Beach lifeguard services and harbour rescue stations lose minutes in getting a swimmer to him by board or boat. They need a remote-controlled rescue drone that is itself the lifebuoy. It flies out empty, lands on the water beside the casualty, gives him something to hold, and tows him back afloat.

The stations run and repair the craft themselves, in salt water, surf and sand. They set it down on slipways and boat decks. Crews with ordinary hand tools must be able to change the battery, electronics and drives. The pilot must see from straight ahead to straight down, and one outside switch must cut every drive. The craft must be easy to see at dusk. A panicking person will grab any part of it, so nothing that turns may be within reach of a finger. This is a premium product, but spare parts must stay affordable.

| Need | Target or limit |
|---|---|
| Volume | 100 a year |
| Overall size, for the rescue truck's rack | 1300 x 1200 x 450 mm at most |
| Mass, ready to fly | 16 kg at most |
| Flight on one charge | 8 min |
| Pull afloat, standing still | 250 N at least |
| Towing at full pull on one charge | 12 min |
| Spare buoyancy for the swimmer | 150 N at least |
| Hull holed and flooded | still floats, without a swimmer |
| Pull on any handhold | 1000 N |
| Palm pressing from above, over any rotor | 250 N, no contact with the rotor, no lasting dent |
| Openings toward moving blades | stop a 12 mm test finger |
| Sealing | IP67 |
| Supply voltage | below 60 V DC |

**Design reasoning**

**One craft, two kinds of drive**

The craft has to lift itself and pull 250 N. Tilted air rotors could do both, but that pull is close to everything they can lift, and full thrust draws about 290 A, which empties a 15 Ah battery in three minutes beside a swimmer's head. So the rotors only fly. They are stopped and locked out before two water thrusters start.

The rotors sit in ducts through the hull, since open arms would present blades to the swimmer. A duct with its rim takes about 61 mm more than its rotor. Within 1300 x 1200 mm, six rotors in two rows could be 1300/3 - 61 = 372 mm and four could be 1200/2 - 61 = 539 mm, so four give more disc area. I take 406 mm, a stock 16-inch size. An 18-inch rotor would fit and save about a tenth of the hover power, but would add a fifth to the hull's area, and mass is already my worst problem. The axes stand 275 mm from the middle each way.

Each rotor leans 3 degrees about its diagonal. In hover it lifts 47 N, so the lean gives 47 x sin 3° x 0.389 m = 0.96 N m of yaw, in the same sense as its 1.46 N m of drag. That makes a wide, heavy hull easier to turn in the air.

**A hull that is mostly holes**

The plan area is 1.06 m² and the ducts take 0.59 m². The rest, 58 mm deep, displaces 27 litres. A central keel adds about 13. Each pair of motors needs a beam across its ducts, so I make that beam a float 70 mm wide and 90 mm deep, and the two add 9 litres. The total is about 50 litres.

At 100 a year, injection tools for shells over a metre long don't pay. I vacuum form an upper and a lower shell in ASA, with 2.6 to 3 degrees of draft and a mean wall of 1.7 mm. They are bonded round the duct floors and sealed at the rim with injected adhesive. The deepest roots thin to about 1.0 mm, so the heavy loads go through bonded backings, bulkheads, anchors or nuts. Poured foam, 397 g at 32 kg/m³, fills 12 litres in case the hull is holed.

Ashore the craft stands on a rubber shoe under the keel and on both thruster shrouds, about 7 degrees bow down. The shoe carries some 55 % of the weight. At five times that for a hard landing it sees about 500 N, so a bulkhead stands directly over the contact point.

**A palm above, a blade below**

The upper guard is one piece of 3 mm 6061 sheet, a honeycomb with its rim. A concentrated load on a simply supported plate asks for about 250/2π = 40 N mm per mm. The 1.3 mm outer webs at 10 mm pitch give 275 x 1.3 x 3²/(4 x 10) = 80. At 2 mm thick they would give 36 and take a set. These are collapse moments: the 3 mm webs start to yield at two thirds of theirs, 54, and the elastic peak under a palm can exceed 40. Toward the middle, where the rotor draws little air, the webs widen to 1.9 mm. I estimate 9 to 10 mm of sag, with 21.9 mm to the rotor's screw heads. The openings are 8.7 mm at most. The lower guard is lighter, 0.8 mm on a welded hoop.

**Rotor drives and battery**

Direct-drive outrunners need no gearbox and may run wet. Hover takes 1.46 N m at 8,500 rpm on average, and 1.46 x 292/275 = 1.55 at the stern, against 1.6 rated. Full thrust takes 2.3 against a peak of 2.4. Hover is 1,300 W at the shaft and about 36 A a rotor. Each motor stands on a milled aluminium wedge, screwed to stainless nuts bonded behind the skin.

Twelve cells in series give 44.4 V, 50.4 V charged. They come as two 15 Ah packs, 1.55 kg each, far forward in the keel to balance the thrusters. A pack's 138 x 72 mm passes the 164 mm hatch.

**Pulling and steering afloat**

One thruster would need a rudder. Two, 550 mm apart, steer by difference and turn the craft on the spot. Each is meant to pull 140 N at 6,700 rpm and 1.45 N m, against 1.6 rated and 2.6 peak. A sealed aluminium pod holds the motor, and an 8 mm stainless shaft runs in two 608 bearings behind a double-lip seal. The inlet hoop leaves gaps of 7 mm and the outlet grille 5.8 mm.

The pods hang on pairs of 4 mm side plates, 155 mm below their feet. The thrust moment is 140 x 0.155 = 21.7 N m. The foot bolts lie in one line across the craft, so a foot alone could resist only over half its 32 mm width, with 1.36 kN of prying on a thin skin. Braces from the knees to the float's tail take about 310 N instead, and a gusset inside spreads that to the float's sides.

**Handholds**

Stern and deck handles are sintered nylon, which needs no tool at this volume. On a stern handle each M6 bolt takes 500 N into an 8 x 14 mm aluminium bar, 35 mm from the middle of the nearest rib: 17,500/149 = 117 MPa, against 275. A deck handle's bar, 20 mm deep and taken as simply supported over 154 mm, sees about 23 MPa against roughly 45 for the nylon. At 16 mm it would see 37, which leaves too little in hand for a sintered part. The handle leaves 30 mm for the fingers. Its feet are screwed to aluminium beams that run between the duct walls.

**Wiring and access**

The 25 mm² plus lead runs through a 175 A fuse and an electronic cut-out, which the deck switch opens, to six fused branches. Rotor leads run inside the hull, through the floats and up into potted controllers in the downwash. Thruster controllers sit on an aluminium plate that closes a window in the keel, so water cools them. Thruster cables end at underwater sockets outside. A geared servo tilts the camera 90 degrees each way; its 0.25 N m peak is far above what a 6 g camera needs. Red and blue lamps stand at the sides.

Backings, bulkheads, foam and harness go in first, then the shells close. The thruster controllers follow through the hatch, then four sleds of electronics, each held by a tongue and one screw. Then come the rotor controllers, lower guards, motors, thrusters, deck fittings and packs, with the rotors, upper guards and hatch last. A thruster comes off after its plug, one cable clip and four saddle screws.

**Check against the brief**

- Size: met, about 1181 x 1051 x 380 mm over handles and antennas, against 1300 x 1200 x 450.
- Mass: missed. Hull 5.9, battery group 3.2, rotor drives 2.1, guards 2.0, thrusters 2.5, the rest 3.5: an estimated 19.2 kg against 16.
- Flight: missed. 15 Ah at 145 A is 6.2 minutes to empty, and less in use. At 16 kg the current would fall to about 110 A and give 8 to empty, so mass is the thing to attack.
- Pull: 280 N calculated, to be tested.
- Towing time: 15 Ah at 2 x 28 A is 16 minutes, to be tested. That is from a full charge: 12 minutes leave 3.8 Ah, only 1.6 minutes of hover for the way out. The buyer must say how long a flight comes first, and the packs be sized for both.
- Spare buoyancy: 50 litres less 19.2 kg leaves about 300 N; to be tested.
- Flooded: about 22 litres estimated, a thin margin, to be tested.
- Handholds: to be pulled to 1000 N.
- Palm: clearance estimated as above, to be tested. Freedom from a lasting dent isn't shown; it needs an elastic calculation of the honeycomb, and thicker sheet if the webs yield.
- Finger: met, 8.7 mm across flats at most against 12. A small child's finger may still enter.
- IP67: to be tested on each hull.
- Salt, surf and sand: not shown. Side plates and shrouds are bare aluminium under stainless screws, and the rotor motors are open to sand, so both need a salt and sand trial.
- Voltage: met, 50.4 V charged against 60.
- Pilot's view: missed. The camera turns straight down, but the bow deck cuts off what lies more than about 60 degrees below the horizon.
- Stop switch, visibility at dusk and repair with hand tools: to be tested.
- Volume, and cost of craft and spares: not costed; quotes at 100 a year are needed before release.

Several weak spots remain. Peak lift is only 4 x 74 N, or 1.57 times the weight. The centre of mass lies about 17 mm aft of the rotors' middle. The lower guard would dent under 250 N from below. The bonded land round the duct outlets is narrow, because a wider one takes air from the rotors. A swimmer who bears down on the stern handles puts the stern under.

None of the following is in the model yet, and all of it holds up release:

1. Narrow every opening toward a blade until a child's test finger can't reach it, then measure the lost thrust.
2. Take out 3.2 kg and all that the other changes add, in packs alone 2 x 1.55 x 3.3/15 = 0.7 kg: first by laying up the shells in cored laminate, which costs more than ASA, then from guards and fittings.
3. Fit stronger rotor motors: twice the weight, the usual reserve, asks 2 x 157/4 = 79 N a rotor even at 16 kg, through the narrower guards. That draws at least 290 x (79/74)^1.5 = 320 A, and packs and cut-out are rated for 300, so they and the main fuse must grow too.
4. Fit bigger packs: 8 minutes at 110 A, with a fifth in reserve, take 18.3 Ah, or more once the buyer has set the flight before a tow. At 138 x 18.3/15 = 168 mm long they also need a wider hatch.
5. Build a foam float beside and below the stern handles, clear of the hands, sized by a trim calculation with 150 N on them.
6. Carry the camera forward until it sees straight down past the bow, and extend its window aft of the tilt axis, where the nose covers half the lens when it looks straight down. The camera and the float share 1300 - 1181 = 119 mm of length.
7. Thicken the lower guard's sheet until it no longer dents, work out the peel on the bonded land and widen it where it falls short, then lengthen the keel's floor forward, where its rising bow now stops the packs, until the new ones bring the centre of mass back to the rotors' middle.

design.py (build123d, millimetres) builds the pieces and their assembly, and ends with product, the parts list, where each made piece names the folder of its shop programs. Its other words: bodies: what moves as one, the first standing still; joins: how the copies of a body hold; joints: a tree, each at 0 in the pose drawn; flexible: thin and springy; cables: drawn only; order: each copy with the way it comes from, and how far; show: about six seconds of the product at work; yearly: how many are made in a year; spec: the ratings, loads, sizes and flows of such a product; drives: what moves each axis; tools: tool points with their payload; balances: it walks, flies, swims or balances. Part 1 of 4:

FILE: design.py
"""Flying rescue float: a sealed three-keeled hull with four guarded rotors and two water thrusters."""

import functools
import math

from build123d import *


# Hull. The bow is +x, port is +y.
ARM = 275  # rotor axes from the middle, along x and y
DUCTS = [(1, -1), (1, 1), (-1, 1), (-1, -1)]  # bow starboard, bow port, stern port, stern starboard
SIDES = (1, -1)  # port, starboard
CORNER_R, WAIST_R, NOSE_R, BOW_ANGLE = 250, 1200, 400, 18
DRAFT = 3
WALL = 1.7  # the mean over raised tools: keel, sponson bottoms, rims and deck stay near 2.3, the thinnest roots are 1.0
BOND, GLUE, SEAM_GAP = 0.2, 0.1, 1  # bond lines on the shells' tooled insides, and the least gap at their rim
DECK, BOTTOM, SKIRT, LAP_TOP, BEAD_H = 280, 222, 241, 250, 3
BILGE, FLOOR, CEILING, STERN, LAP_INSET = BOTTOM + WALL, BOTTOM + 2 * WALL + BOND, DECK - WALL, -ARM - CORNER_R, WALL + SEAM_GAP
WAIST_Y = ARM + math.sqrt((CORNER_R + WAIST_R) ** 2 - ARM ** 2) - WAIST_R
DECK_EDGE_R, BOTTOM_EDGE_R = 11, 9
SIDE_DECK, SIDE_DECK_X, SIDE_DECK_Y, SIDE_DECK_R, SIDE_DECK_BLEND, SIDE_DECK_INSET = 305, 274, 320, 9, 4, 0.6
RIM_Z, LEAN = 297, 3  # each rim and rotor leans about its diagonal, rising toward the waist
DUCT_R, DUCT_DRAFT, DUCT_FLOOR_R, COLLAR_R, COLLAR_Z, LIP_R, COLLAR_BLEND = 215, 2.6, 4, 233.5, 275, 4.5, 4.5
OUTLET_R, OUTLET_INBOARD, OUTLET_CORNER, FLANGE = 206, 80, 8.5, 12
KEEL_W, KEEL_Z, KEEL_KNEE, KEEL_TIP, KEEL_SWEEP, CHINE_R, KEEL_BLEND = 124, 110, 400, 570, 260, 15, 9
SWEEP_X = KEEL_KNEE - KEEL_SWEEP * math.tan(math.atan2(BOTTOM - KEEL_Z, KEEL_TIP - KEEL_KNEE) / 2)
SHOE_W, SHOE_T, SHOE_ANGLE = 70, 5, 18
SPONSON_W, SPONSON_AFT, SPONSON_FORE, SPONSON_BLEND = 70, -356, 392, 4.5
SPONSON_Z, SPONSON_R, SPONSON_CORNER, ROOT_Z = 132, 12, 18, 230
BEAM_W, BEAM_DEPTH, BEAM_END, BEAM_BLEND = 28, 11, 504, 6
LEG_X, LEG_TOP, PLINTH_L, PLINTH_W = -499, 203, 36, 112
FOAM_AFT_X, TROUGH_W, TROUGH_Z = -165, 22, 195  # 12 litres of foam keep it afloat when holed

# Guards. An upper one is cut in one with its rim, and its deep webs carry a swimmer's palm clear of the rotor.
GUARD_T, GUARD_PITCH = 3, 10  # upper sheet
GUARD_OPENINGS = [(0, 8.1), (55, 8.4), (90, 8.7)]  # from each radius outward: the webs widen over the motor
MESH_T, MESH_PITCH, MESH_OPENING = 0.8, 9.5, 8.7  # lower sheet
GUARD_R, GUARD_RIM_W, GUARD_SCREWS = 229, 7, 12
ANCHOR_W, ANCHOR_H, ANCHOR_R, ANCHOR_ARC, ANCHOR_HOLE, INSERT_D = 7, 9, 2.2, 33, 6.5, 4
GUARD_SCREW_R, GUARD_STEP = GUARD_R - GUARD_RIM_W / 2, 360 / GUARD_SCREWS
LOWER_GUARD_R, LOWER_SCREW_R, HOOP_H, HOOP_T, MOTOR_RING = 211, 205, 9, 1, (38, 43)
LOWER_SCREWS = 8  # round each lower guard

# Rotor drives
ROTOR_D, ROTOR_HUB_D, ROTOR_HUB_H, ROTOR_PCD, CLAMP_T = 406, 28, 8, 18, 2
ROTOR_ANGLES = (38, 140, 35, 144)
ROTOR_BLADE = [(11, 16, 4, 0), (28, 24, 5, 22), (50, 38, 4, 31), (75, 45, 3.6, 23), (110, 41, 3, 16.5), (150, 32, 2.4, 12), (185, 23, 1.8, 10), (ROTOR_D / 2, 13, 1.2, 9)]  # radius, chord, thickness, angle
ROTOR_EDGE = 5  # the leading edge rises no higher than this over the hub's middle
MOTOR_D, MOTOR_H, MOTOR_HUB_Z, MOTOR_BASE_D, MOTOR_BASE_T = 72, 28, 32, 60, 6.5
MOTOR_PCD, STACK_D, STACK_Z, STACK_H, MOTOR_BEARINGS = 30, 62, 8, 15, (2, 18)
SEAT_L, SEAT_W, SEAT_T, SEAT_PITCH, SEAT_GRIP, SPOT_FACE = 98, 44, 5, 84, 2.5, 10
FIXING_PITCH = 30  # across seats, controllers and the deck handles' feet
ESC_X, ESC_L, ESC_W, ESC_H, ESC_BASE_T, ESC_PITCH = 141, 90, 42, 14, 3, 78
ESC_BODY_L, ESC_FOOT_H = 68, 2

# What keeps the hull tight. Foam and rubber are drawn at their free size, into what squeezes them
BACKING_T, BACKING_THREAD = 12, 7.5  # bars behind the skin, tapped blind
HULL_NUT_D, HULL_NUT_L, HULL_NUT_FLANGE, HULL_NUT_THREAD = 7, 10, 18, 8.5
GASKET_T, GASKET_GAP = 3, 2  # closed-cell foam, free and squeezed down to the stop washers
GROMMET_BORE, GROMMET_HOLE, GROMMET_D, GROMMET_LIP = 13.8, 19, 23, 1.5
SPIGOT_D, SPIGOT_BORE, SPIGOT_L = 15, 12, 6  # a fitting's leads and plugs pass through this

# Thrusters. Stations run forward from the outlet.
OUTLET_X, THRUSTER_Z = -532, 48
SHROUD_R, THROAT_R, SHROUD_AFT, SHROUD_L, GRILLE_R, GRILLE_T, GRILLE_SCREW_R = 45, 41, 1, 67, 46.5, 2, 43.5
POD_R, POD_AFT, POD_TIP, POD_NOSE_R = 27, 50, 131, 22
POD_BORE_R, POD_MOUTH_R, INLET_R, VANE_Z, VANE_L, ENTRY_Z, ENTRY_D, THRUSTER_CABLE = 24, 24.4, 42.5, 54, 8, 67, 6, 8
CUP_Z, CUP_L, CUP_W, CUP_H, CUP_WALL, CABLE_Z = 70, 22, 17, 14, 1.2, 73
CAP_AFT, CAP_FORE, SEAL_D, SEAL_L, GROOVE_Z, GROOVE_W, GROOVE_R = 29, 64, 16, 7, 59, 2.2, 22.8
AFT_BEARING, FORE_BEARING, STATOR_Z, STATOR_L, MAGNET_D = 40, 118, 70, 46, 31
SHAFT_D, SHAFT_BODY_D, SHAFT_AFT, SHAFT_THREAD_END, PIN_Z, PIN_D, PIN_L = 8, 10, 2, 12, 25, 3, 16
SCREW_HUB_D, SCREW_HUB_AFT, SCREW_HUB_FORE = 20, 10, 28
SCREW_BLADE = [(7, 12, 3, 56), (16, 22, 2.6, 33), (24, 28, 2.2, 23), (32, 27, 1.6, 18), (37, 19, 1.2, 16), (39.5, 8, 0.8, 15)]
BEARING_608, BEARING_688 = (8, 12.5, 22, 7), (8, 10.6, 16, 5)  # bore, inner ring, outside, width
JOURNAL_D, HOUSING_D, TRACK_D = 8.005, 22.01, 7.94  # k5 and H7 for the 608 bearings, which pass freely over the seal's track
WAVE_GAP, WAVE_H = 0.6, 0.8  # the aft bearing's wave washer is drawn flat, a little into the ring that it presses
POD_FLOOR, CAP_THREAD, GRILLE_THREAD = FORE_BEARING + BEARING_608[3] + 2, 6, 6
VANE_SCREW, VANE_W, CAP_ROOM_R = 4, 6.7, 14.5  # the screws inside the vanes carry the pod and its thrust
POD_HOLE = 4.2  # close on those screws, which hold the pod to its cap against thrust and preload

# Struts
LEG_T, LEG_BEND_R, LEG_GAP, LEG_TOP_W, LEG_W, LEG_FOOT_Z, LEG_FLANGE_Y = 4, 5, 101, 32, 22, 28, 10.5
LEG_BOLTS, LEG_WINDOW, KNEE_Z, KNEE_PITCH, SADDLE_PITCH = (18, 34), (152, 183), 133, 18, 14
BRACE_T, BRACE_W, BRACE_RISE, BRACE_KNEE_L, BRACE_END_L = 2, 30, 31, 16, 26
BLOCK, BLOCK_L, BLOCK_PITCH, BLOCK_THREAD = 12, 56, 16, 12
STRUT_BACKING, BRACE_BACKING, GUSSET_L, CLIP_T, CLIP_REACH = (94, 20), (33, 25), 80, 0.5, 10
JACK_D, JACK_L, JACK_HEAD, PLUG_L, BOOT_Z, BOOT_L, PLUG_TURN = 14, 15, 4, 17, 11, 16, -13  # a thruster's socket and plug

# Deck fittings
HATCH_R, HATCH_T, HATCH_SCREW_R = 102, 5, 92
OPENING_R, HATCH_RING_T, SWITCH_HOLE = 82, 3, 24
TRANSOM_T, TRANSOM_W, RIB_T, RIB_L, RIB_TOP_L, RIB_PITCH, RIB_EYE_Z = 8, 14, 8, 38, 19, 84, 245
DECK_BEAM_SEAT, DECK_BEAM_RELIEF = 48, 1.5
HANDLE_Y, HANDLE_Z, HANDLE_SPAN, HANDLE_REACH, HANDLE_BEND = 161, 258, 154, 37, 18
HANDLE_W, HANDLE_H, HANDLE_DROP, HANDLE_BEAD = 18, 33, 8.5, 2.5  # the loop's middle lies below its bolts
HANDLE_GRIP, HANDLE_BORE, HANDLE_PLUG_Z, HANDLE_LEDGE_Z, SLEEVE_FLANGE = 16, 12, 24, 27, 1
BUSH_D, BUSH_L, BUSH_HEAD_D, BUSH_HEAD_H, BUSH_THREAD = 9, WALL + GLUE + TRANSOM_T, 13, 6.5, 11  # the handles' inserts
GRIP_Y, GRIP_PITCH, GRIP_H, GRIP_W, GRIP_T, GRIP_FOOT_T = 203, 170, 50, 28, 20, 6
LAMP_Y, LAMP_L, LAMP_W, LAMP_H, LAMP_SIDE_H, LAMP_WALL = 397, 86, 48, 50, 24, 1.5
LAMP_DRAFT, LAMP_ROOF, LAMP_FACETS, LAMP_BASE_T, LAMP_PITCH = 1, 37, 12, 4, 102
LAMP_CROWN_R = 2.5  # leaves R1 inside the lens's top
LAMP_BOARD, LAMP_BOARD_Z, LAMP_BOARD_PITCH = (28, 60), 14, 50
GATE_W, GATE_POCKET_L, GATE_POCKET_DEPTH = 6, 10, 1  # the lens's gate, and the room for its vestige in the base
ANTENNA_X, ANTENNA_Y, ANTENNA_H, ANTENNA_D, ANTENNA_PITCH, ANTENNA_FOOT_T = 511, 135, 100, 8, 26, 3
FITTING_X, FITTING_Y, SWITCH_PLATE, SWITCH_PLATE_T, SWITCH_PITCH, PUCK_D = 440, 57, 44, 2, 33, 38
VENT_X, VENT_Y, CHARGE_Z, ANTENNA_HOLE = 574, 72.5, 283, 11  # the hole passes an SMA plug's nut

# Camera. Sizes are from the middle of its foot.
CAMERA_X, CAMERA_FOOT_T, CAMERA_SPLIT, CAMERA_FRONT, CAMERA_W = 552, 3, 20, 44, 108
CAMERA_LUGS = [(x, side * 57) for x in (-20, 20) for side in SIDES]
HOOD_ROWS = [(-28, 48, 24, 16), (-21, 51, 36, 22), (-8, 53, 44, 25), (6, 54, 46, 27), (20, 53, 45, 27)]  # x, half width, height, corner
HOOD_PANEL, HOOD_RIB_Y, HOOD_RIB_W, HOOD_RELIEF = (-9, 15, 24), 31, 4, 1.2  # the panel's ends and half width
HOOD_ROOM = [(-24, 41, 24, 14), (-18, 42, 34, 17), (-7, 42, 41, 17), (6, 42, 43, 18), (21, 42, 42, 18)]
TILT_X, TILT_Z, SHELF_X, SHELF_Z, VISOR_R, VISOR_T, VISOR_W = 32, 28, 4, 22, 15.5, 2, 22
NOSE_SCREW_X, NOSE_SCREW_Y, NOSE_SCREW_Z = -12, 24, 18
SERVO_SCREWS = [(10, -18.5), (10, -34)]

BULKHEAD_X, LANDING_X, BULKHEAD_T, CABLE_WAY_Z = (220, -320), 355, 4, 231
PACK, PACK_X, PACK_PLAY = (138, 72, 78), (226, 368), 2  # far forward, to balance the thrusters
SOCKET, SOCKET_X, SOCKET_Z, POLE_PITCH = (22, 11, 34), -61, 48, 22
MAIN_LEAD, ROTOR_LEAD, DRIVER_LEAD = 9.5, 5, 4.2  # 25, 6 and 4 mm2 in silicone
TRAY_L, TRAY_W, TRAY_Z, TRAY_T, TRAY_SIDE, TRAY_NOTCH, TRAY_HOLE, TRAY_HOLE_PITCH = 394, 76, 140, 1, 12, 6, 52, 62
TRAY_X = PACK_X[1] + PACK[0] / 2 + TRAY_T - TRAY_L / 2
STOP_X, STOP_W, STOP_H, STOP_T, STOP_TAIL, CUSHION, CUSHION_GAP = 60, 72, 22, 2, 12, (14, 60, 6), 4
STOP_REACH = PACK_X[0] - PACK[0] / 2 - CUSHION_GAP - STOP_X
BAY_Z, BAY_T, WELL, SPACER_H = BILGE + GLUE, 3, (146, 116), 5
POST = {3: (5.6, 4.2), 5: (9, 6.8), 6: (12, 8.5)}  # body and shank of press-in spacers, by thread
POWER_SLED, PILOT_SLED, SIDE_SLED = (73, 200, 124), (73, 156, 84), (63, 150, 108)  # from, to and width, outward from the hatch's middle
SLED_T, SLED_EAR, SLED_TONGUE, KEEPER, KEEPER_GAP = 3, 5, (9, 24), (44, 11), 1
SLED_Z = BAY_Z + BAY_T
SPACER_TOP = SLED_Z + SLED_T + SPACER_H
BOARD, BOARD_T, BOARD_Y, BOARD_PITCH = (104, 72), 1.6, -111, (96, 64)
PLUS_X, MINUS_X, MAIN_Y, BUS_W, BUS_T, BUS_PITCH, BUS_FIXING, PLUS_WAYS, MINUS_WAYS = 190, 112, 43, 12, 5, 13, 11, 6, 3
FUSE_PITCH, BLADE_T, TAB_T, CUTOUT_PITCH, CUTOUT_BOX, COVER_T, DISC_T = 30, 1, 2, 56, (40, 30, 20), 2, 1.5
LUG_T, LUG_REACH, LUG_H, MAIN_LUG_L = 1, 8.5, 11, 27
BOARD_PLUGS = {"supply": (34, 28), "pilot": (2, 29), "radio": (-16, 29), "probe": (-30, 29), "port lamp": (-30, -29), "starboard lamp": (-16, -29)}
RADIO_BOX, RADIO_PITCH, EAR_T, PILOT_X, PILOT_BOX, DRIVER_BOX = (70, 48, 16), 56, 2, -120, (44, 62, 16), (80, 28, 16)
DAMPER_PITCH, DAMPER_H, PILOT_PLATE_T = (54, 70), 8, 1
COOLER_X, COOLER, COOLER_WINDOW, DRIVER_Y, DRIVER_PITCH, DRIVER_EAR_T = -12, (108, 72, 4), (76, 52), 21, 94, 2.5
PROBES, DRAIN_X, DRAIN_D, DRAIN_H = [(-150, 0), (200, -25)], 205, 9, 5  # aft is the low end afloat, forward ashore

CLEAR = {2: 2.4, 2.5: 2.9, 3: 3.4, 4: 4.5, 5: 5.5, 6: 6.6}
THREAD_PITCH = {2: 0.4, 2.5: 0.45, 3: 0.5, 4: 0.7, 5: 0.8, 6: 1, 12: 1.5, 14: 1.5}
SINK = {4: 9}  # countersinks for ISO 10642
SHEET, PLATE, STAINLESS = "aluminium 5052-H32", "aluminium 6061-T6", "stainless steel 316"
CORE_HOLE, RIVET_NUT_D, CLINCH_D = 2.3, 5, 5.4  # holes for 2.9 tapping screws, M3 rivet nuts and M4 clinch nuts


# ---------------------------------------------------------------- places

def polar(r, angle):
    return r * math.cos(math.radians(angle)), r * math.sin(math.radians(angle))


def slope(angle):
    return math.tan(math.radians(angle))


def level(z):
    return Plane.XY.offset(z)


def up(z):
    return Pos(0, 0, z)


def ring(r, count, start=0):
    return [Pos(*polar(r, start + 360 * k / count)) for k in range(count)]


def corners(dx, dy):
    return [Pos(i * dx / 2, j * dy / 2) for i in SIDES for j in SIDES]


def each(frames, places):
    return [frame * place for frame in frames for place in places]


def leaning(sx, sy):
    return Location((0, 0, 0), (sx, sy, 0), LEAN * sx * sy)


def motor_sinks(hand):
    """Where a motor's screws enter the underside of its seat."""
    spots = each([up(SEAT_T) * leaning(-1, -hand)], MOTOR_SPOTS)
    return [spot * up(0.3 - spot.position.Z) * FLIP for spot in spots]


def bus_ways(count):
    """A bus bar's branch terminals. Its main terminal is at the origin."""
    return [Pos(0, -2 * BUS_FIXING - k * BUS_PITCH) for k in range(count)]


def bus_fixings(count):
    return [Pos(0, -BUS_FIXING), bus_ways(count)[-1] * Pos(0, 1 - BUS_FIXING)]


FLIP, QUARTER = Rot(180, 0, 0), Rot(0, 0, 90)
HANDS = (-1, 1, -1, 1)  # of the rotors, 1 for anticlockwise
FLOORS = [Pos(sx * ARM, sy * ARM, FLOOR) * Rot(0, 0, 90 + 90 * sx) for sx, sy in DUCTS]  # x toward midships
SEATS = each(FLOORS, [up(MESH_T)])
RIMS = [Pos(sx * ARM, sy * ARM, RIM_Z) * leaning(sx, sy) for sx, sy in DUCTS]
MOTORS = [Pos(sx * ARM, sy * ARM, FLOOR + MESH_T + SEAT_T) * leaning(sx, sy) for sx, sy in DUCTS]
ROTORS = [motor * Rot(0, 0, angle) for motor, angle in zip(MOTORS, ROTOR_ANGLES)]
MOTOR_SPOTS, HUB_SPOTS = ring(MOTOR_PCD / 2, 4, 45), ring(ROTOR_PCD / 2, 4, 45)
ESCS = [Pos(sx * ESC_X, sy * ARM, FLOOR) for sx, sy in DUCTS]
SEAT_SPOTS, ESC_SPOTS, GRIP_SPOTS = (corners(pitch, FIXING_PITCH) for pitch in (SEAT_PITCH, ESC_PITCH, GRIP_PITCH))
LUG_SPOTS = ring(LOWER_SCREW_R, LOWER_SCREWS, 180 / LOWER_SCREWS)
HATCH_SPOTS = ring(HATCH_SCREW_R, 6, 45)
GRIPS = [Pos(0, side * GRIP_Y, DECK) * QUARTER for side in SIDES]
HANDLES = [Pos(STERN + (HANDLE_Z - LAP_TOP) * slope(DRAFT), side * HANDLE_Y, HANDLE_Z) * Rot(0, DRAFT - 90, 0) for side in SIDES]
HANDLE_SPOTS = ring(HANDLE_SPAN / 2, 2, 90)
RIBS = [Pos(STERN, side * HANDLE_Y + end * RIB_PITCH / 2 + RIB_T / 2) * Rot(90, 0, 0) for side in SIDES for end in SIDES]
INNER_BEAM_Y, OUTER_BEAM_Y, DECK_BEAM_Z = GRIP_Y - GRIP_PITCH / 2, GRIP_Y + GRIP_PITCH / 2, CEILING - GLUE - BACKING_T
DECK_BEAM_SPOTS, HALF_TURNS = ring(FIXING_PITCH / 2, 2), [Rot(0, 0, 0), Rot(0, 0, 180)]
LAMPS = [Pos(0, side * LAMP_Y, SIDE_DECK) for side in SIDES]
LAMP_SPOTS, LAMP_BOARD_SPOTS = ring(LAMP_PITCH / 2, 2, 90), ring(LAMP_BOARD_PITCH / 2, 2, 90)
ANTENNAS = [Pos(ANTENNA_X, side * ANTENNA_Y, DECK) for side in SIDES]
ANTENNA_SPOTS = ring(ANTENNA_PITCH / 2, 2, 90)
SWITCH, PUCK, VENT = Pos(FITTING_X, -FITTING_Y, DECK), Pos(FITTING_X, FITTING_Y, DECK), Pos(VENT_X, VENT_Y, DECK) * QUARTER
SWITCH_SPOTS = corners(SWITCH_PITCH, SWITCH_PITCH)
CAMERA = Pos(CAMERA_X, 0, DECK)
CAMERA_SPOTS = [Pos(*lug) for lug in CAMERA_LUGS]
NOSE_SPOTS = [Pos(NOSE_SCREW_X, side * NOSE_SCREW_Y, NOSE_SCREW_Z) * Rot(0, -90, 0) for side in SIDES]
TILT = CAMERA * Pos(TILT_X, 0, TILT_Z)
LENS_SPOTS = [Pos(-11, side * 5) * Rot(0, -90, 0) for side in SIDES]
THRUSTERS = [Location(Plane((OUTLET_X, side * ARM, THRUSTER_Z), (0, 1, 0), (1, 0, 0))) for side in SIDES]  # z forward, y up
VANE_SPOTS = [Rot(0, 0, 45 + 90 * k) * Pos(SHROUD_R, 0, VANE_Z) * Rot(0, 90, 0) for k in range(4)]
ENTRY, CUP, PIN = (up(z) * Rot(-90, 0, 0) for z in (ENTRY_Z, CUP_Z, PIN_Z))
GRILLES, GRILLE_SPOTS = each(THRUSTERS, [up(SHROUD_AFT - GRILLE_T)]), ring(GRILLE_SCREW_R, 4, 45)
SADDLE_SPOTS = [Rot(0, 0, turn) * Pos(LEG_GAP / 2, 0, LEG_X - OUTLET_X) * Rot(0, 90, 0) for turn in (0, 180)]
SADDLE_HOLES = ring(SADDLE_PITCH / 2, 2, 90)
STRUTS = [Pos(LEG_X, side * ARM) for side in SIDES]
LEGS = each(STRUTS, HALF_TURNS)
LEG_SPOTS = [Pos(0, side * y) for side in SIDES for y in LEG_BOLTS]
KNEE_SPOTS = [Pos(0, LEG_GAP / 2, KNEE_Z + side * KNEE_PITCH / 2) * Rot(-90, 0, 0) for side in SIDES]
KNEES, CLIPPED = each(each(LEGS, KNEE_SPOTS), [up(-BRACE_T) * FLIP]), (2, 6)  # two of the knee nuts also hold a cable clip
BLOCK_Z = KNEE_Z + BRACE_RISE
BRACE_L = SPONSON_AFT + (ROOT_Z - BLOCK_Z) * slope(DRAFT) - BLOCK / 2 / polar(1, DRAFT)[0] - LEG_X
BLOCKS = each(STRUTS, [Pos(BRACE_L, 0, BLOCK_Z) * Rot(0, -90 - DRAFT, 0) * up(-BLOCK / 2)])  # on the sponson's tail, z aft
GUSSETS = [Pos(SPONSON_AFT + WALL + GLUE + (ROOT_Z - BLOCK_Z + BULKHEAD_T / 2) * slope(DRAFT), side * ARM, BLOCK_Z - BULKHEAD_T / 2) for side in SIDES]
*BULKHEADS, LANDING = [Location(Plane.YZ.offset(x - BULKHEAD_T / 2)) for x in (*BULKHEAD_X, LANDING_X)]
BLOCK_SPOTS = ring(BLOCK_PITCH / 2, 2, 90)
BLOCK_ENDS = [Pos(0, side * BLOCK_L / 2, BLOCK / 2) * Rot(-90 * side, 0, 0) for side in SIDES]
CHARGE = Pos(0, WAIST_Y - SIDE_DECK_INSET - (CHARGE_Z - LAP_TOP) * slope(DRAFT), CHARGE_Z) * Rot(DRAFT - 90, 0, 0)
DRAIN = Pos(DRAIN_X, 0, KEEL_Z) * FLIP
SLEDS, SLED_SIZES = [up(SLED_Z) * Rot(0, 0, 90 * k) for k in range(4)], (POWER_SLED, SIDE_SLED, PILOT_SLED, SIDE_SLED)
SLED_SPOTS = [sled * Pos(size[0] + SLED_EAR, 0) for sled, size in zip(SLEDS, SLED_SIZES)]
KEEPERS = [sled * Pos(size[1] + KEEPER_GAP, 0, -BAY_T) for sled, size in zip(SLEDS, SLED_SIZES)]
PLUS_BUS, MINUS_BUS = Pos(PLUS_X, MAIN_Y, SPACER_TOP), Pos(MINUS_X, -MAIN_Y, SPACER_TOP) * HALF_TURNS[1]
FUSES, RETURNS = each([PLUS_BUS * up(BUS_T)], bus_ways(PLUS_WAYS)), each([MINUS_BUS * up(BUS_T)], bus_ways(MINUS_WAYS))
POSTS, CUTOUT = each(FUSES, [Pos(-FUSE_PITCH, 0)]), PLUS_BUS * up(BUS_T)
MAIN_POSTS = [CUTOUT * Pos(-CUTOUT_PITCH - x, 0) for x in (0, FUSE_PITCH)]
MAIN_LUGS = [MAIN_POSTS[1], Pos(MINUS_BUS.position) * up(BUS_T)]
MAIN_JOINTS = each(MAIN_POSTS, [up(TAB_T + BLADE_T)]) + each([CUTOUT, MAIN_LUGS[1]], [up(TAB_T)])
LUGS = each(POSTS, [up(BLADE_T) * HALF_TURNS[1]]) + RETURNS[::-1] + each(RETURNS[::-1], [up(LUG_T) * HALF_TURNS[1]])  # plus, then minus; port first
COVER_Z = SLED_Z + SLED_T + CUTOUT_BOX[2]
COVER_SPOTS = [Pos(PLUS_X - FUSE_PITCH / 2, -56), Pos(PLUS_X - CUTOUT_PITCH - FUSE_PITCH / 2, 56)]
BOARD_SPOTS = each([Pos(0, BOARD_Y, SPACER_TOP)], corners(*BOARD_PITCH))
DAMPERS = each([Pos(PILOT_X, 0, SPACER_TOP)], corners(*DAMPER_PITCH))
RADIO, RADIO_SPOTS = Pos(0, -BOARD_Y, SPACER_TOP) * QUARTER, ring(RADIO_PITCH / 2, 2, 90)
BUS_SPOTS = each([PLUS_BUS], bus_fixings(PLUS_WAYS)) + each([MINUS_BUS], bus_fixings(MINUS_WAYS))
SPACERS = BUS_SPOTS + each([RADIO], RADIO_SPOTS) + DAMPERS + BOARD_SPOTS
COOLER_Z = KEEL_Z + WALL + GLUE
DRIVERS = [Pos(COOLER_X, side * DRIVER_Y, COOLER_Z + COOLER[2]) for side in SIDES]
DRIVER_SPOTS = ring(DRIVER_PITCH / 2, 2)
STOP = Pos(STOP_X, 0, TRAY_Z + TRAY_T)

HULL_NUTS, GROMMETS = each(FLOORS, SEAT_SPOTS) + each(ESCS, ESC_SPOTS), ESCS + LAMPS + [CAMERA]
GUARD_SPOTS = [Rot(0, 0, (k + 0.5) * GUARD_STEP) * Pos(GUARD_SCREW_R, 0) for k in range(GUARD_SCREWS)]
GUARD_HOLES, JACKS = each(RIMS, GUARD_SPOTS), each(STRUTS, [up(LEG_TOP) * FLIP])
ANCHORS, PLUGS = each(RIMS, [Rot(0, 0, k * GUARD_STEP) for k in range(0, GUARD_SCREWS, 2)]), each(JACKS, [up(JACK_HEAD) * Rot(0, 0, PLUG_TURN)])
RIVET_NUTS = each(LAMPS, LAMP_SPOTS) + each(ANTENNAS, ANTENNA_SPOTS) + each([SWITCH], SWITCH_SPOTS) + each([CAMERA], CAMERA_SPOTS)
UPPER_HOLES = [(RIVET_NUTS, RIVET_NUT_D), (GUARD_HOLES + each(FLOORS, LUG_SPOTS), CLEAR[3]), (each(GRIPS, GRIP_SPOTS) + each([up(DECK)], HATCH_SPOTS), CLEAR[4]), (HULL_NUTS, HULL_NUT_D + 0.2),
               (each(HANDLES, HANDLE_SPOTS), BUSH_D + 0.5), (ANTENNAS, ANTENNA_HOLE), ([PUCK, VENT, CHARGE], 12.2), (GROMMETS, GROMMET_HOLE), ([SWITCH], SWITCH_HOLE)]
LOWER_HOLES = [(each(each(FLOORS, LUG_SPOTS), [up(BOTTOM - FLOOR) * FLIP]), CLEAR[3]), (each(BLOCKS, BLOCK_SPOTS), CLEAR[4]),
               (each(JACKS, LEG_SPOTS), CLEAR[5]), (JACKS, JACK_D + 0.2), ([DRAIN], DRAIN_D + 0.2)]


# ---------------------------------------------------------------- sketches and features that pieces share

def edges_at(shape, z):
    """The edges that lie wholly at height z."""
    return [e for e in shape.edges() if all(abs((e @ t).Z - z) < 1e-3 for t in (0, 0.3, 0.5, 1))]


def oblong(x0, x1, y0, y1, r):
    with BuildSketch(mode=Mode.PRIVATE) as outline:
        with Locations(((x0 + x1) / 2, (y0 + y1) / 2)):
            RectangleRounded(abs(x1 - x0), abs(y1 - y0), r)
    return outline.sketch


def disc(r, x=0, y=0):
    with BuildSketch(mode=Mode.PRIVATE) as outline:
        with Locations((x, y)):
            Circle(r)
    return outline.sketch


def half_section(*points):
    """The outline of a turned piece from (radius, z) corners."""
    with BuildSketch(Plane.XZ, mode=Mode.PRIVATE) as outline:
        Polygon(*points, align=None)
    return outline.sketch


def drafted(outline, z0, z1, angle=DRAFT, edge=0):
    """A boss on an outline that narrows from z0 to z1, with its far edge rounded."""
    way = (0, 0, math.copysign(1, z1 - z0))
    with BuildPart(mode=Mode.PRIVATE) as boss:
        extrude(up(z0) * outline, abs(z1 - z0), dir=way)
        draft([f for f in boss.faces() if abs(f.normal_at().Z) < 0.5], Plane((0, 0, z0), z_dir=way), angle)
        if edge:
            fillet(edges_at(boss, z1), edge)
    return boss.part


def pegs(d, z0, z1, places=(Location(),)):
    """Round bosses, or the room of round holes, from z0 to z1 at each place."""
    return [place * Solid.make_cylinder(d / 2, z1 - z0, level(z0)) for place in places]


def blind_threads(d, depth, places):
    """The room of blind tapped holes, each drilled two pitches past its thread."""
    return pegs(d, -depth, 1, places) + pegs(d - THREAD_PITCH[d], -depth - 2 * THREAD_PITCH[d], 0, places)


def block(x0, x1, y0, y1, z0, z1):
    return Solid.make_box(x1 - x0, y1 - y0, z1 - z0, Plane((x0, y0, z0)))


# ---------------------------------------------------------------- hull

def hull_plan(inset):
    """Straight transom, an arc round each duct, waisted sides and a blunt bow."""
    r = CORNER_R - inset
    waist = math.degrees(math.asin(ARM / (CORNER_R + WAIST_R)))
    nose_x = ARM + ARM * slope(BOW_ANGLE) - (NOSE_R - CORNER_R) / polar(1, BOW_ANGLE)[0]
    aft = [Vector(-ARM, ARM) + polar(r, a) for a in (180, 135, 90 - waist)]
    fore = [Vector(ARM, ARM) + polar(r, a) for a in (90 + waist, 45, BOW_ANGLE)]
    nose = Vector(nose_x, 0) + polar(NOSE_R - inset, BOW_ANGLE)
    with BuildSketch(mode=Mode.PRIVATE) as plan:
        with BuildLine():
            for side in SIDES:
                a, f = ([(p.X, side * p.Y) for p in row] for row in (aft, fore))
                ThreePointArc(*a)
                ThreePointArc(a[2], (0, side * (WAIST_Y - inset)), f[0])
                ThreePointArc(*f)
                Line(f[2], (nose.X, side * nose.Y))
            ThreePointArc(nose, (nose_x + NOSE_R - inset, 0), (nose.X, -nose.Y))
            Line(aft[0], (aft[0].X, -ARM))
        make_face()
    return plan.sketch


def collar(rim, inset):
    with BuildPart(mode=Mode.PRIVATE) as boss:
        add(drafted(disc(COLLAR_R - inset, rim.position.X, rim.position.Y), COLLAR_Z, RIM_Z + 20))
        split(bisect_by=Plane(rim).offset(-inset), keep=Keep.BOTTOM)
        fillet(boss.faces().sort_by(Axis.Z)[-1].edges(), LIP_R - inset)
    return boss.part


def side_deck(inset):
    """The raised deck between the two port ducts, which carries a lamp."""
    with BuildPart(mode=Mode.PRIVATE) as deck:
        add(drafted(hull_plan(inset + SIDE_DECK_INSET), LAP_TOP, SIDE_DECK - inset))
        reach = SIDE_DECK_X - inset
        add(drafted(oblong(-reach, reach, SIDE_DECK_Y + inset, 600, 30), LAP_TOP + 10, SIDE_DECK - inset, 15), mode=Mode.INTERSECT)
        fillet([e for e in deck.edges() if e.center().Z > DECK], SIDE_DECK_R - inset)
        add(pegs(DUCT_R + COLLAR_R, SKIRT, RIM_Z + 20, [Pos(ARM, ARM), Pos(-ARM, ARM)]), mode=Mode.SUBTRACT)
    return deck.part


@functools.cache
def upper_body(inset):
    """The deck's outer form (inset 0) or the room under it (inset WALL), before trimming."""
    foot = BOTTOM - 2 - inset
    with BuildPart(mode=Mode.PRIVATE) as body:
        add(drafted(hull_plan(inset - (LAP_TOP - foot) * slope(DRAFT)), foot, DECK - inset, edge=DECK_EDGE_R - inset))
        add([collar(rim, inset) for rim in RIMS])
        fillet([e for e in edges_at(body, DECK - inset) if min((e @ 0.4 - rim.position).length for rim in RIMS) < COLLAR_R + 1.5], COLLAR_BLEND + inset)
        port = side_deck(inset)
        add([port, port.mirror(Plane.XZ)])
        bore = drafted(disc(DUCT_R + inset + 100 * slope(DUCT_DRAFT)), 100, -inset, DUCT_DRAFT, DUCT_FLOOR_R + inset)
        add([Pos(floor.position) * bore for floor in FLOORS], mode=Mode.SUBTRACT)
        rims = [f for f in body.faces().filter_by(GeomType.PLANE) if 0.99 < f.normal_at().Z < 0.9999]
        fillet([e for f in rims for e in f.inner_wires()[0].edges()], LIP_R - inset)
        fillet([e for e in edges_at(body, DECK - inset) if abs((e @ 0.5).X) < 1 and abs((e @ 0.5).Y) < LAMP_Y], SIDE_DECK_BLEND + inset)
    return body.part


def keel(inset):
    rise = (BOTTOM - KEEL_Z) / (KEEL_TIP - KEEL_KNEE)
    top, knee = LAP_TOP - 5, KEEL_KNEE - inset * math.tan(math.atan(rise) / 2)
    with BuildPart(mode=Mode.PRIVATE) as box:
        with BuildSketch(Plane.XZ) as side:
            Polygon((STERN - 20, KEEL_Z + inset), (knee, KEEL_Z + inset), (knee + (top - KEEL_Z - inset) / rise, top), (STERN - 20, top), align=None)
            fillet(side.vertices().group_by(Axis.Y)[0].sort_by(Axis.X)[-1], KEEL_SWEEP - inset)
        extrude(amount=KEEL_W / 2 - inset, both=True)
        draft(box.faces().filter_by(Axis.Y), Plane((0, 0, BOTTOM), z_dir=(0, 0, -1)), DRAFT)
        fillet([e for e in box.edges() if abs(e.center().Y) > 10 and e.center().Z < top - 1 and e.center().X > STERN], CHINE_R - inset)
    return box.part


def hanging_boss(x0, x1, width, z, corner, edge, inset):
    half = width / 2 - inset
    return drafted(oblong(x0 + inset, x1 - inset, -half, half, corner - inset), ROOT_Z, z + inset, edge=edge - inset)


def sponson(inset):
    """The float under two motors, its beams to the ducts' ends, and the strut's plinth."""
    with BuildPart(mode=Mode.PRIVATE) as side:
        add(hanging_boss(SPONSON_AFT, SPONSON_FORE, SPONSON_W, SPONSON_Z, SPONSON_CORNER, SPONSON_R, inset))
        add(hanging_boss(LEG_X - PLINTH_L / 2, LEG_X + PLINTH_L / 2, PLINTH_W, LEG_TOP, 11, 6, inset))
        add(hanging_boss(LEG_X - 10, BEAM_END, BEAM_W, BOTTOM - BEAM_DEPTH, 10, 6.5, inset))
        ends = (LEG_X + PLINTH_L / 2, SPONSON_AFT, SPONSON_FORE)
        joint = lambda p: abs(p.Y) < BEAM_W / 2 + 0.1 and p.Z > BOTTOM - BEAM_DEPTH - 0.1 and min(abs(p.X - x) for x in ends) < 4
        fillet([e for e in side.edges() if e.center().Z < ROOT_Z - 1 and all(joint(e @ t) for t in (0, 0.5, 1))], BEAM_BLEND + inset)
    return side.part


@functools.cache
def lower_body(inset):
    """The underside's outer form (inset 0) or the room in it (inset WALL), before trimming."""
    top = LAP_TOP + 5 + inset
    with BuildPart(mode=Mode.PRIVATE) as body:
        add(block(-700, 700, -600, 600, BOTTOM + inset, DECK))
        add(keel(inset))
        fillet([e for e in edges_at(body, BOTTOM + inset) if abs(e.center().Y) < KEEL_W and STERN < e.center().X < KEEL_TIP + 10], KEEL_BLEND + inset)
        add(drafted(hull_plan(LAP_INSET + inset - (top - LAP_TOP) * slope(DRAFT)), top, KEEL_Z - 10), mode=Mode.INTERSECT)
        flanks = [f for f in body.faces() if f.bounding_box().max.Z > SKIRT - 0.1 and abs(f.normal_at().Z) < 0.5]
        fillet([e for f in flanks for e in f.edges() if e.bounding_box().max.Z < SKIRT - 1], BOTTOM_EDGE_R - inset)
        side_float = sponson(inset)
        add([Pos(0, side * ARM) * side_float for side in SIDES])
        root = lambda p: LEG_X - PLINTH_L / 2 < p.X < BEAM_END and abs(abs(p.Y) - ARM) < (PLINTH_W if p.X < 0 else SPONSON_W) / 2 and BOTTOM - 0.1 < p.Z - inset < ROOT_Z - inset
        fillet([e for e in body.edges() if all(root(e @ t) for t in (0, 0.5, 1))], SPONSON_BLEND + inset)
    return body.part


@functools.cache
def outlets():
    """The eight openings in the ducts' floors, either side of the sponsons. What is left round them is the bonded flange."""
    with BuildSketch(mode=Mode.PRIVATE) as openings:
        with GridLocations(2 * ARM, 2 * ARM, 2, 2):
            Circle(OUTLET_R)
        Rectangle(4 * ARM, 2 * OUTLET_INBOARD, mode=Mode.SUBTRACT)
        with Locations([(p.position.X, p.position.Y) for p in each(FLOORS, LUG_SPOTS)]):
            Circle(6, mode=Mode.SUBTRACT)
        with Locations((0, ARM), (0, -ARM)):
            Rectangle(4 * ARM, BEAM_W + 2 * FLANGE, mode=Mode.SUBTRACT)
            add(oblong(SPONSON_AFT - FLANGE, SPONSON_FORE + FLANGE, -SPONSON_W / 2 - FLANGE, SPONSON_W / 2 + FLANGE, SPONSON_CORNER + FLANGE), mode=Mode.SUBTRACT)
            add(oblong(STERN, LEG_X + PLINTH_L / 2 + FLANGE, -PLINTH_W, PLINTH_W, 5), mode=Mode.SUBTRACT)
    return Sketch([Face(f.outer_wire().offset_2d(-OUTLET_CORNER).offset_2d(OUTLET_CORNER)) for f in openings.faces()])


def cooler_window():
    length, width = COOLER_WINDOW
    return oblong(COOLER_X - length / 2, COOLER_X + length / 2, -width / 2, width / 2, 10)


def make_upper_shell():
    with BuildPart() as shell:
        add(upper_body(0))
        add(upper_body(WALL), mode=Mode.SUBTRACT)
        with BuildSketch(level(SKIRT)):
            add(hull_plan(-10))
            add(hull_plan(10), mode=Mode.SUBTRACT)
        extrude(amount=40, dir=(0, 0, -1), mode=Mode.SUBTRACT)
        extrude(up(BOTTOM) * outlets(), 10, dir=(0, 0, 1), mode=Mode.SUBTRACT)
        holes = [hole for places, d in UPPER_HOLES for hole in pegs(d, -WALL - 2, 1, places)]
        add(holes + pegs(2 * OPENING_R, CEILING - 1, DECK + 1), mode=Mode.SUBTRACT)
    return shell.part


def make_lower_shell():
    with BuildPart() as shell:
        add(lower_body(0))
        add(lower_body(WALL), mode=Mode.SUBTRACT)
        split(bisect_by=level(LAP_TOP), keep=Keep.BOTTOM)
        extrude(up(BOTTOM - 2) * outlets(), 10, dir=(0, 0, 1), mode=Mode.SUBTRACT)
        extrude(up(KEEL_Z - 1) * cooler_window(), 5, mode=Mode.SUBTRACT)
        add([hole for places, d in LOWER_HOLES for hole in pegs(d, -WALL - 2, 1, places)], mode=Mode.SUBTRACT)
    return shell.part


def make_seam_bead():
    """Injected round the rim once the shells are closed. It fills whatever gap they leave, and is wiped flush."""
    flare = (LAP_TOP - SKIRT) * slope(DRAFT)
    with BuildPart() as bead:
        add(drafted(hull_plan(WALL + GLUE - flare), SKIRT - GLUE, LAP_TOP - GLUE))
        add(drafted(hull_plan(0), SKIRT - GLUE, SKIRT - BEAD_H, 30))
        add(drafted(hull_plan(LAP_INSET - GLUE), LAP_TOP, BOTTOM), mode=Mode.SUBTRACT)
    return bead.part


def make_keel_shoe():
    """A rubber pad under the keel's knee, on which it lands and is beached."""
    with BuildPart() as shoe:
        with BuildSketch(Plane.YZ):
            Rectangle(SHOE_W, SHOE_T, align=(Align.CENTER, Align.MIN))
        revolve(axis=Axis((0, 0, KEEL_SWEEP + SHOE_T), (0, -1, 0)), revolution_arc=SHOE_ANGLE)
    return shoe.part


def make_tail_gusset():
    """Takes a brace's push and pull from its backing to both sides of the sponson."""
    half = SPONSON_W / 2 - WALL - GLUE - (ROOT_Z - BLOCK_Z + BULKHEAD_T / 2) * slope(DRAFT)
    with BuildPart() as gusset:
        with BuildSketch() as outline:
            Rectangle(GUSSET_L, 2 * half, align=(Align.MIN, Align.CENTER))
            fillet(outline.vertices().group_by(Axis.X)[0], SPONSON_CORNER)
            Rectangle(2 * (BACKING_T + GLUE), BRACE_BACKING[0] + 2 * GLUE, mode=Mode.SUBTRACT)
            add(disc(half - 8, GUSSET_L), mode=Mode.SUBTRACT)
        extrude(amount=BULKHEAD_T)
    return gusset.part


def make_sponson_foam():
    """Poured under a board whose cores leave a trough for the leads and pockets for the hull nuts."""
    reach, home, (length, width) = ESC_X + GROMMET_D / 2, Pos(0, -ARM), BRACE_BACKING
    with BuildPart() as foam:
        add(hanging_boss(SPONSON_AFT, SPONSON_FORE, SPONSON_W, SPONSON_Z, SPONSON_CORNER, SPONSON_R, WALL))
        split(bisect_by=level(BILGE), keep=Keep.BOTTOM)
        add(block(-reach, reach, -TROUGH_W / 2, TROUGH_W / 2, TROUGH_Z, BILGE), mode=Mode.SUBTRACT)
        add(pegs(HULL_NUT_FLANGE + 2, -HULL_NUT_L - 1, 0, each([home], HULL_NUTS)), mode=Mode.SUBTRACT)
        add(home * GUSSETS[0] * block(-WALL, GUSSET_L, -SPONSON_W / 2, SPONSON_W / 2, 0, BULKHEAD_T), mode=Mode.SUBTRACT)
        add(home * BLOCKS[0] * block(-width / 2, width / 2, -length / 2, length / 2, -WALL - GLUE - BACKING_T, 0), mode=Mode.SUBTRACT)
    return foam.part


def keel_foam(x0, x1):
    """Poured behind a dam, round the bulkhead that stands there and clear of the battery tray."""
    with BuildPart() as foam:
        add(lower_body(WALL))
        add(block(x0, x1, -KEEL_W, KEEL_W, KEEL_Z, BOTTOM - KEEL_BLEND - 4), mode=Mode.INTERSECT)
        add(block(0, TRAY_X + TRAY_L / 2, -KEEL_W, KEEL_W, TRAY_Z, BOTTOM), mode=Mode.SUBTRACT)
        add([BULKHEADS[1] * make_keel_bulkhead(), LANDING * make_landing_bulkhead()], mode=Mode.SUBTRACT)
    return foam.part


def make_bow_foam():
    return keel_foam(BULKHEAD_X[0] + BULKHEAD_T / 2, KEEL_TIP)


def make_stern_foam():
    return keel_foam(STERN, FOAM_AFT_X)


def keel_section(rise, top):
    """The keel's inside where its bottom has risen so far, with the corners cut off as limber holes."""
    half, chine = lambda z: KEEL_W / 2 - WALL - BOND - (BOTTOM - z) * slope(DRAFT), KEEL_Z + rise + CHINE_R + 3
    port = [(half(KEEL_Z) - CHINE_R - 2, COOLER_Z + rise), (half(chine), chine), (half(top), top)]
    return [(-y, z) for y, z in reversed(port)] + port


def pack_window():
    return oblong(-TRAY_W / 2 - BOND, TRAY_W / 2 + BOND, TRAY_Z, TRAY_Z + TRAY_T + PACK[2] + PACK_PLAY, 2)

def socket_notch():
    """Passes a pack's socket, and a main lead either side of it."""
    z, half = TRAY_Z + TRAY_T + SOCKET_Z, SOCKET[2] / 2 + MAIN_LEAD + 3
    return oblong(0, PACK[1] / 2 + SOCKET[1] + PACK_PLAY, z - half, z + half, 2)


def bulkhead(rise, *notches):
    post = [(48, BOTTOM), (48, CEILING - 6), (35, CEILING - GLUE)]  # eased under the collars' blends
    with BuildPart() as web:
        with BuildSketch():
            Polygon(*keel_section(rise, BOTTOM - KEEL_BLEND - 3), *post, *[(-y, z) for y, z in reversed(post)], align=None)
            add([pack_window(), *notches, oblong(-36, 36, CABLE_WAY_Z, CEILING - 10, 8)], mode=Mode.SUBTRACT)
        extrude(amount=BULKHEAD_T)
    return web.part


def make_keel_bulkhead():
    return bulkhead(0, socket_notch())


def make_landing_bulkhead():
    """Stands over the keel's shoe, where the hull meets the ground."""
    r = KEEL_SWEEP - WALL
    return bulkhead(r - math.sqrt(r ** 2 - (LANDING_X + BULKHEAD_T / 2 - SWEEP_X) ** 2))


def make_pack_collar():
    """A foam lip round a pack's window that takes up the play."""
    half, top = PACK[1] / 2 - 1, TRAY_Z + TRAY_T + PACK[2] - 1
    with BuildPart() as lip:
        with BuildSketch():
            add(oblong(-half - 20, half + 20, TRAY_Z + TRAY_SIDE + PACK_PLAY, CABLE_WAY_Z, 4))
            add([oblong(-half, half, TRAY_Z, top, 3), socket_notch()], mode=Mode.SUBTRACT)
        extrude(amount=CUSHION[2])
    return lip.part


def backing(length, width, d, places):
    """A bar along y that is bonded behind the skin. Its threads are blind, so no water follows a screw."""
    with BuildPart() as bar:
        Box(width, length, BACKING_T, align=(Align.CENTER, Align.CENTER, Align.MIN))
        add(blind_threads(d, BACKING_THREAD, each([up(BACKING_T)], places)), mode=Mode.SUBTRACT)
    return bar.part


def make_hull_nut():
    """Its flange is bonded behind the skin. Its pilot finds the hole and takes the screw's clamp off the plastic."""
    with BuildPart() as nut:
        add(pegs(HULL_NUT_D, -HULL_NUT_L, 0) + pegs(HULL_NUT_FLANGE, -WALL - GLUE - 1, -WALL - GLUE))
        add(pegs(4, -HULL_NUT_THREAD, 0), mode=Mode.SUBTRACT)
    return nut.part


def make_brace_backing():
    return backing(*BRACE_BACKING, 4, BLOCK_SPOTS)


def make_strut_backing():
    with BuildPart() as bar:
        add(backing(*STRUT_BACKING, 5, LEG_SPOTS))
        add(pegs(JACK_D, 0, BACKING_T), mode=Mode.SUBTRACT)
    return bar.part


def deck_beam_end(y):
    """Where a beam at y meets a duct's wall: its half length, mitre and bevel."""
    r = DUCT_R + WALL + GLUE + (DECK_BEAM_Z + BACKING_T / 2 - FLOOR) * slope(DUCT_DRAFT)
    mitre = math.degrees(math.asin((ARM - y) / r))
    return ARM - polar(r, mitre)[0], mitre, DUCT_DRAFT / polar(1, mitre)[0]


def make_deck_beam(y):
    """Takes the pull of a deck handle's foot to the walls of two ducts."""
    half, mitre, bevel = deck_beam_end(y)
    with BuildPart() as beam:
        add(block(-ARM, ARM, -BACKING_T / 2, BACKING_T / 2, 0, BACKING_T - DECK_BEAM_RELIEF))
        Box(DECK_BEAM_SEAT, BACKING_T, BACKING_T, align=(Align.CENTER, Align.CENTER, Align.MIN))
        for end in SIDES:
            split(bisect_by=Plane((end * half, 0, BACKING_T / 2), z_dir=(end, slope(mitre), slope(bevel))), keep=Keep.BOTTOM)
        add(blind_threads(4, BACKING_THREAD, each([up(BACKING_T)], DECK_BEAM_SPOTS)), mode=Mode.SUBTRACT)
    return beam.part


def make_transom_backing():
    with BuildPart() as bar:
        with BuildSketch():
            RectangleRounded(TRANSOM_W, HANDLE_SPAN + 18, 4)
            with Locations(HANDLE_SPOTS):
                Circle(BUSH_D / 2, mode=Mode.SUBTRACT)
        extrude(amount=TRANSOM_T)
    return bar.part


def bush_outside():
    r = BUSH_D / 2 + 0.015
    return [(r - 0.5, 0), (r, -0.5), (r, -BUSH_L), (BUSH_HEAD_D / 2, -BUSH_L), (BUSH_HEAD_D / 2, -BUSH_L - BUSH_HEAD_H)]


def make_handle_insert():
    """Pressed through the transom backing from inside. Its head takes the pull, and its thread is blind."""
    with BuildPart() as bush:
        revolve(half_section((0, 0), *bush_outside(), (0, -BUSH_L - BUSH_HEAD_H)), Axis.Z)
        add(blind_threads(6, BUSH_THREAD, [up(0)]), mode=Mode.SUBTRACT)
    return bush.part


def make_transom_rib():
    """Takes a stern handle's pull from the backing to the deck and the bottom. A thruster's cable passes its eye."""
    skin, top = lambda z: WALL + GLUE + (z - LAP_TOP) * slope(DRAFT), CEILING - GLUE
    lap = LAP_INSET + WALL + GLUE
    heel = (lap + (LAP_TOP - BAY_Z) * slope(DRAFT), BAY_Z)
    with BuildPart() as rib:
        with BuildSketch() as side:
            Polygon(heel, (RIB_L, BAY_Z), (RIB_L, HANDLE_Z), (RIB_TOP_L, top), (skin(top), top), (skin(HANDLE_Z), HANDLE_Z), (lap, HANDLE_Z), (lap, LAP_TOP), align=None)
            fillet(side.vertices().sort_by_distance(heel)[0], BOTTOM_EDGE_R - WALL)
            fillet(side.vertices().sort_by_distance((skin(top), top))[0], DECK_EDGE_R - WALL)
            with Locations(Pos(skin(HANDLE_Z), HANDLE_Z - WALL * slope(DRAFT)) * Rot(0, 0, -DRAFT)):
                Rectangle(2 * (TRANSOM_T + GLUE), TRANSOM_W + 2 * BOND, mode=Mode.SUBTRACT)
            add(disc(7, LEG_X - 4 - STERN, RIB_EYE_Z), mode=Mode.SUBTRACT)
        extrude(amount=RIB_T)
    return rib.part


def make_hatch_ring():
    with BuildPart() as frame:
        with BuildSketch() as outline:
            Circle(OPENING_R + 7)
            with Locations(HATCH_SPOTS):
                Circle(7)
            fillet([v for v in outline.vertices() if abs(math.hypot(v.X, v.Y) - OPENING_R - 7) < 1e-3 and abs(v.Y) > 1], 3)
            Circle(OPENING_R, mode=Mode.SUBTRACT)
            with Locations(HATCH_SPOTS):
                Circle(CLINCH_D / 2, mode=Mode.SUBTRACT)
        extrude(amount=HATCH_RING_T)
    return frame.part


def make_hatch_gasket():
    return tube(HATCH_SCREW_R - 4.5, OPENING_R, GASKET_T)


def make_hatch():
    with BuildPart() as hatch:
        extrude(disc(HATCH_R), HATCH_T)
        with Locations(each([up(HATCH_T)], HATCH_SPOTS)):
            CounterSinkHole(CLEAR[4] / 2, SINK[4] / 2, counter_sink_angle=90)
    return hatch.part


# ---------------------------------------------------------------- guards

def trimmed(cell, way, reach):
    """What is left of a cell's corners within reach along a way."""
    left = []
    for a, b in zip(cell, cell[1:] + cell[:1]):
        over_a, over_b = (p[0] * way[0] + p[1] * way[1] - reach for p in (a, b))
        if over_a <= 0:
            left.append(a)
        if over_a * over_b < 0:
            left.append(tuple(p + (q - p) * over_a / (over_a - over_b) for p, q in zip(a, b)))
    return [p for p, q in zip(left, left[1:] + left[:1]) if math.dist(p, q) > 0.6]


def honeycomb(radius, pitch, openings, lands=()):
    """The mesh's openings as (centre, corners), cut off at a radius and round solid lands (x0, x1, y0, y1, margin)."""
    cells, count = [], int(radius / pitch * 1.2) + 1
    for row in range(-count, count + 1):
        for column in range(-count, count + 1):
            x, y = (column + row % 2 / 2) * pitch, row * pitch * math.sqrt(3) / 2
            opening = [size for start, size in openings if start <= math.hypot(x, y)][-1]
            limits = [((x, y), radius - math.hypot(x, y))]
            for x0, x1, y0, y1, margin in lands:
                way = (min(max(x, x0), x1) - x, min(max(y, y0), y1) - y)
                limits.append((way, math.hypot(*way) - margin))
            limits = [(way, reach) for way, reach in limits if reach < opening / 2]
            if all(reach > (-1 if len(limits) == 1 else 1.5) for _, reach in limits):
                cell = [polar(opening / math.sqrt(3), 30 + 60 * k) for k in range(6)]
                for way, reach in limits:
                    cell = trimmed(cell, [v / math.hypot(*way) for v in way], reach)
                cells.append(((x, y), cell))
    return cells


def perforated(blank, cells, thickness):
    openings = [Wire.make_polygon([(x + u, y + v) for u, v in reversed(cell)]) for (x, y), cell in cells]
    face = blank.face()
    with BuildPart() as mesh:
        extrude(Face(face.outer_wire(), [*face.inner_wires(), *openings]), thickness, dir=(0, 0, 1), clean=False)
    return mesh.part


def upper_guard_layout():
    with BuildSketch() as blank:
        Circle(GUARD_R)
        with Locations(GUARD_SPOTS):
            Circle(CLEAR[3] / 2, mode=Mode.SUBTRACT)
    return blank.sketch, honeycomb(GUARD_R - GUARD_RIM_W, GUARD_PITCH, GUARD_OPENINGS)


def lower_guard_layout():
    """The lower guard drops over the speed controller. The motor's seat clamps the ring in its middle."""
    x, corner, (bore, rim) = ARM - ESC_X, 4, MOTOR_RING
    x0, x1, half = x - ESC_L / 2 - 2, x + ESC_L / 2 + 2, ESC_W / 2 + 2
    with BuildSketch() as blank:
        Circle(LOWER_GUARD_R)
        add([disc(bore), oblong(x0, x1, -half, half, corner)], mode=Mode.SUBTRACT)
        for spots, size in ((LUG_SPOTS, 3), (SEAT_SPOTS, 4)):
            with Locations(spots):
                Circle(CLEAR[size] / 2, mode=Mode.SUBTRACT)
    lands = [(0, 0, 0, 0, rim), (x0 + corner, x1 - corner, corner - half, half - corner, corner + 3)]
    lands += [(p.position.X, p.position.X, p.position.Y, p.position.Y, 4.5) for p in LUG_SPOTS + SEAT_SPOTS]
    return blank.sketch, honeycomb(OUTLET_R, MESH_PITCH, [(0, MESH_OPENING)], lands)


def make_upper_guard():
    return perforated(*upper_guard_layout(), GUARD_T)


def make_lower_guard():
    return perforated(*lower_guard_layout(), MESH_T)


def tube(outer_r, inner_r, height):
    with BuildPart() as band:
        with BuildSketch():
            Circle(outer_r)
            Circle(inner_r, mode=Mode.SUBTRACT)
        extrude(amount=height)
    return band.part


def make_guard_anchor():
    """An arc that is bedded in adhesive in the groove under a duct's rim. Its two inserts sit in blind holes."""
    with BuildPart() as anchor:
        with BuildSketch(Plane.XZ.rotated((0, 0, GUARD_STEP - ANCHOR_ARC / 2))), Locations((GUARD_SCREW_R, -ANCHOR_H / 2)):
            RectangleRounded(ANCHOR_W, ANCHOR_H, ANCHOR_R)
        revolve(axis=Axis.Z, revolution_arc=ANCHOR_ARC)
        add(pegs(INSERT_D, -ANCHOR_HOLE, 0, GUARD_SPOTS[:2]), mode=Mode.SUBTRACT)
    return anchor.part


def make_guard_hoop():
    return tube(LOWER_GUARD_R, LOWER_GUARD_R - HOOP_T, HOOP_H)


# ---------------------------------------------------------------- rotor drives

def seat_outline():
    with BuildSketch(mode=Mode.PRIVATE) as outline:
        RectangleRounded(SEAT_L, SEAT_W, 7)
        Circle(6.5, mode=Mode.SUBTRACT)
        with Locations(ring(31, 2)):
            RectangleRounded(22, 16, 5, mode=Mode.SUBTRACT)
    return outline.sketch


def make_motor_seat(hand):
    """A wedge that gives the motor its lean."""
    with BuildPart() as seat:
        extrude(seat_outline(), 2 * SEAT_T)
        split(bisect_by=Plane(up(SEAT_T) * leaning(-1, -hand)), keep=Keep.BOTTOM)
        add(pegs(CLEAR[4], 0, SEAT_GRIP, SEAT_SPOTS) + pegs(SPOT_FACE, SEAT_GRIP, 2 * SEAT_T, SEAT_SPOTS), mode=Mode.SUBTRACT)
        with Locations(each(motor_sinks(hand), [up(1)])):  # the motor's standard face: 4 x M4 on 30
            CounterSinkHole(CLEAR[4] / 2, SINK[4] / 2 + 1, counter_sink_angle=90)
    return seat.part


def make_motor_stator():
    """Base, bearing tube and a wound stack of 24 teeth."""
    seat_r, width, (low, high) = BEARING_688[2] / 2, BEARING_688[3], MOTOR_BEARINGS
    with BuildPart() as stator:
        revolve(half_section((seat_r, 0), (MOTOR_BASE_D / 2, 0), (MOTOR_D / 2 - 1, MOTOR_BASE_T), (11, MOTOR_BASE_T), (11, high + width), (seat_r, high + width),
                             (seat_r, high), (7, high), (7, low + width), (seat_r, low + width)), Axis.Z)
        with BuildSketch(level(STACK_Z)):
            Circle(STACK_D / 2)
            Circle(10, mode=Mode.SUBTRACT)
            with PolarLocations(STACK_D / 2, 24, 7.5):
                Rectangle(16, 1.5, mode=Mode.SUBTRACT)
        extrude(amount=STACK_H)
        add(pegs(4, 0, MOTOR_BASE_T, MOTOR_SPOTS), mode=Mode.SUBTRACT)
    return stator.part


def make_motor_bell():
    """Magnet ring, vented top, hub and shaft."""
    r, gap_r, top = MOTOR_D / 2, STACK_D / 2 + 0.4, MOTOR_BEARINGS[1] + BEARING_688[3]
    with BuildPart() as bell:
        revolve(half_section((0, 1), (5, 1), (5, MOTOR_BEARINGS[0]), (4, MOTOR_BEARINGS[0]), (4, top), (5, top), (5, top + 1), (gap_r, top + 1), (gap_r, STACK_Z - 0.7),
                             (r, STACK_Z - 0.7), (r, MOTOR_H - 3), (r - 4, MOTOR_H), (ROTOR_HUB_D / 2, MOTOR_H), (ROTOR_HUB_D / 2, MOTOR_HUB_Z), (4, MOTOR_HUB_Z),
                             (4, MOTOR_HUB_Z + 5.5), (3.5, MOTOR_HUB_Z + 6), (0, MOTOR_HUB_Z + 6)), Axis.Z)
        add(pegs(12, top, MOTOR_H, ring(23, 6)) + pegs(3, MOTOR_HUB_Z - 7, MOTOR_HUB_Z, HUB_SPOTS), mode=Mode.SUBTRACT)
    return bell.part


def blade(rows, hand, edge=math.inf):
    """A blade along x whose leading edge stays below z = edge. With hand 1 it pulls toward +z when it turns anticlockwise."""
    sections = []
    for radius, chord, thickness, angle in rows:
        foil = [Edge.make_bezier(*[Vector(0, hand * u * chord, v * swell * thickness) for u, v in ((0.5, 0), (0.5, 1.3), (-0.1, 1.4), (-0.5, 0))]) for swell in (0.6, -0.4)]
        sections.append(Pos(radius, 0, min(0, edge - polar(chord / 2, angle)[1])) * Rot(hand * angle, 0, 0) * Wire(foil))
    return Solid.make_loft(sections)
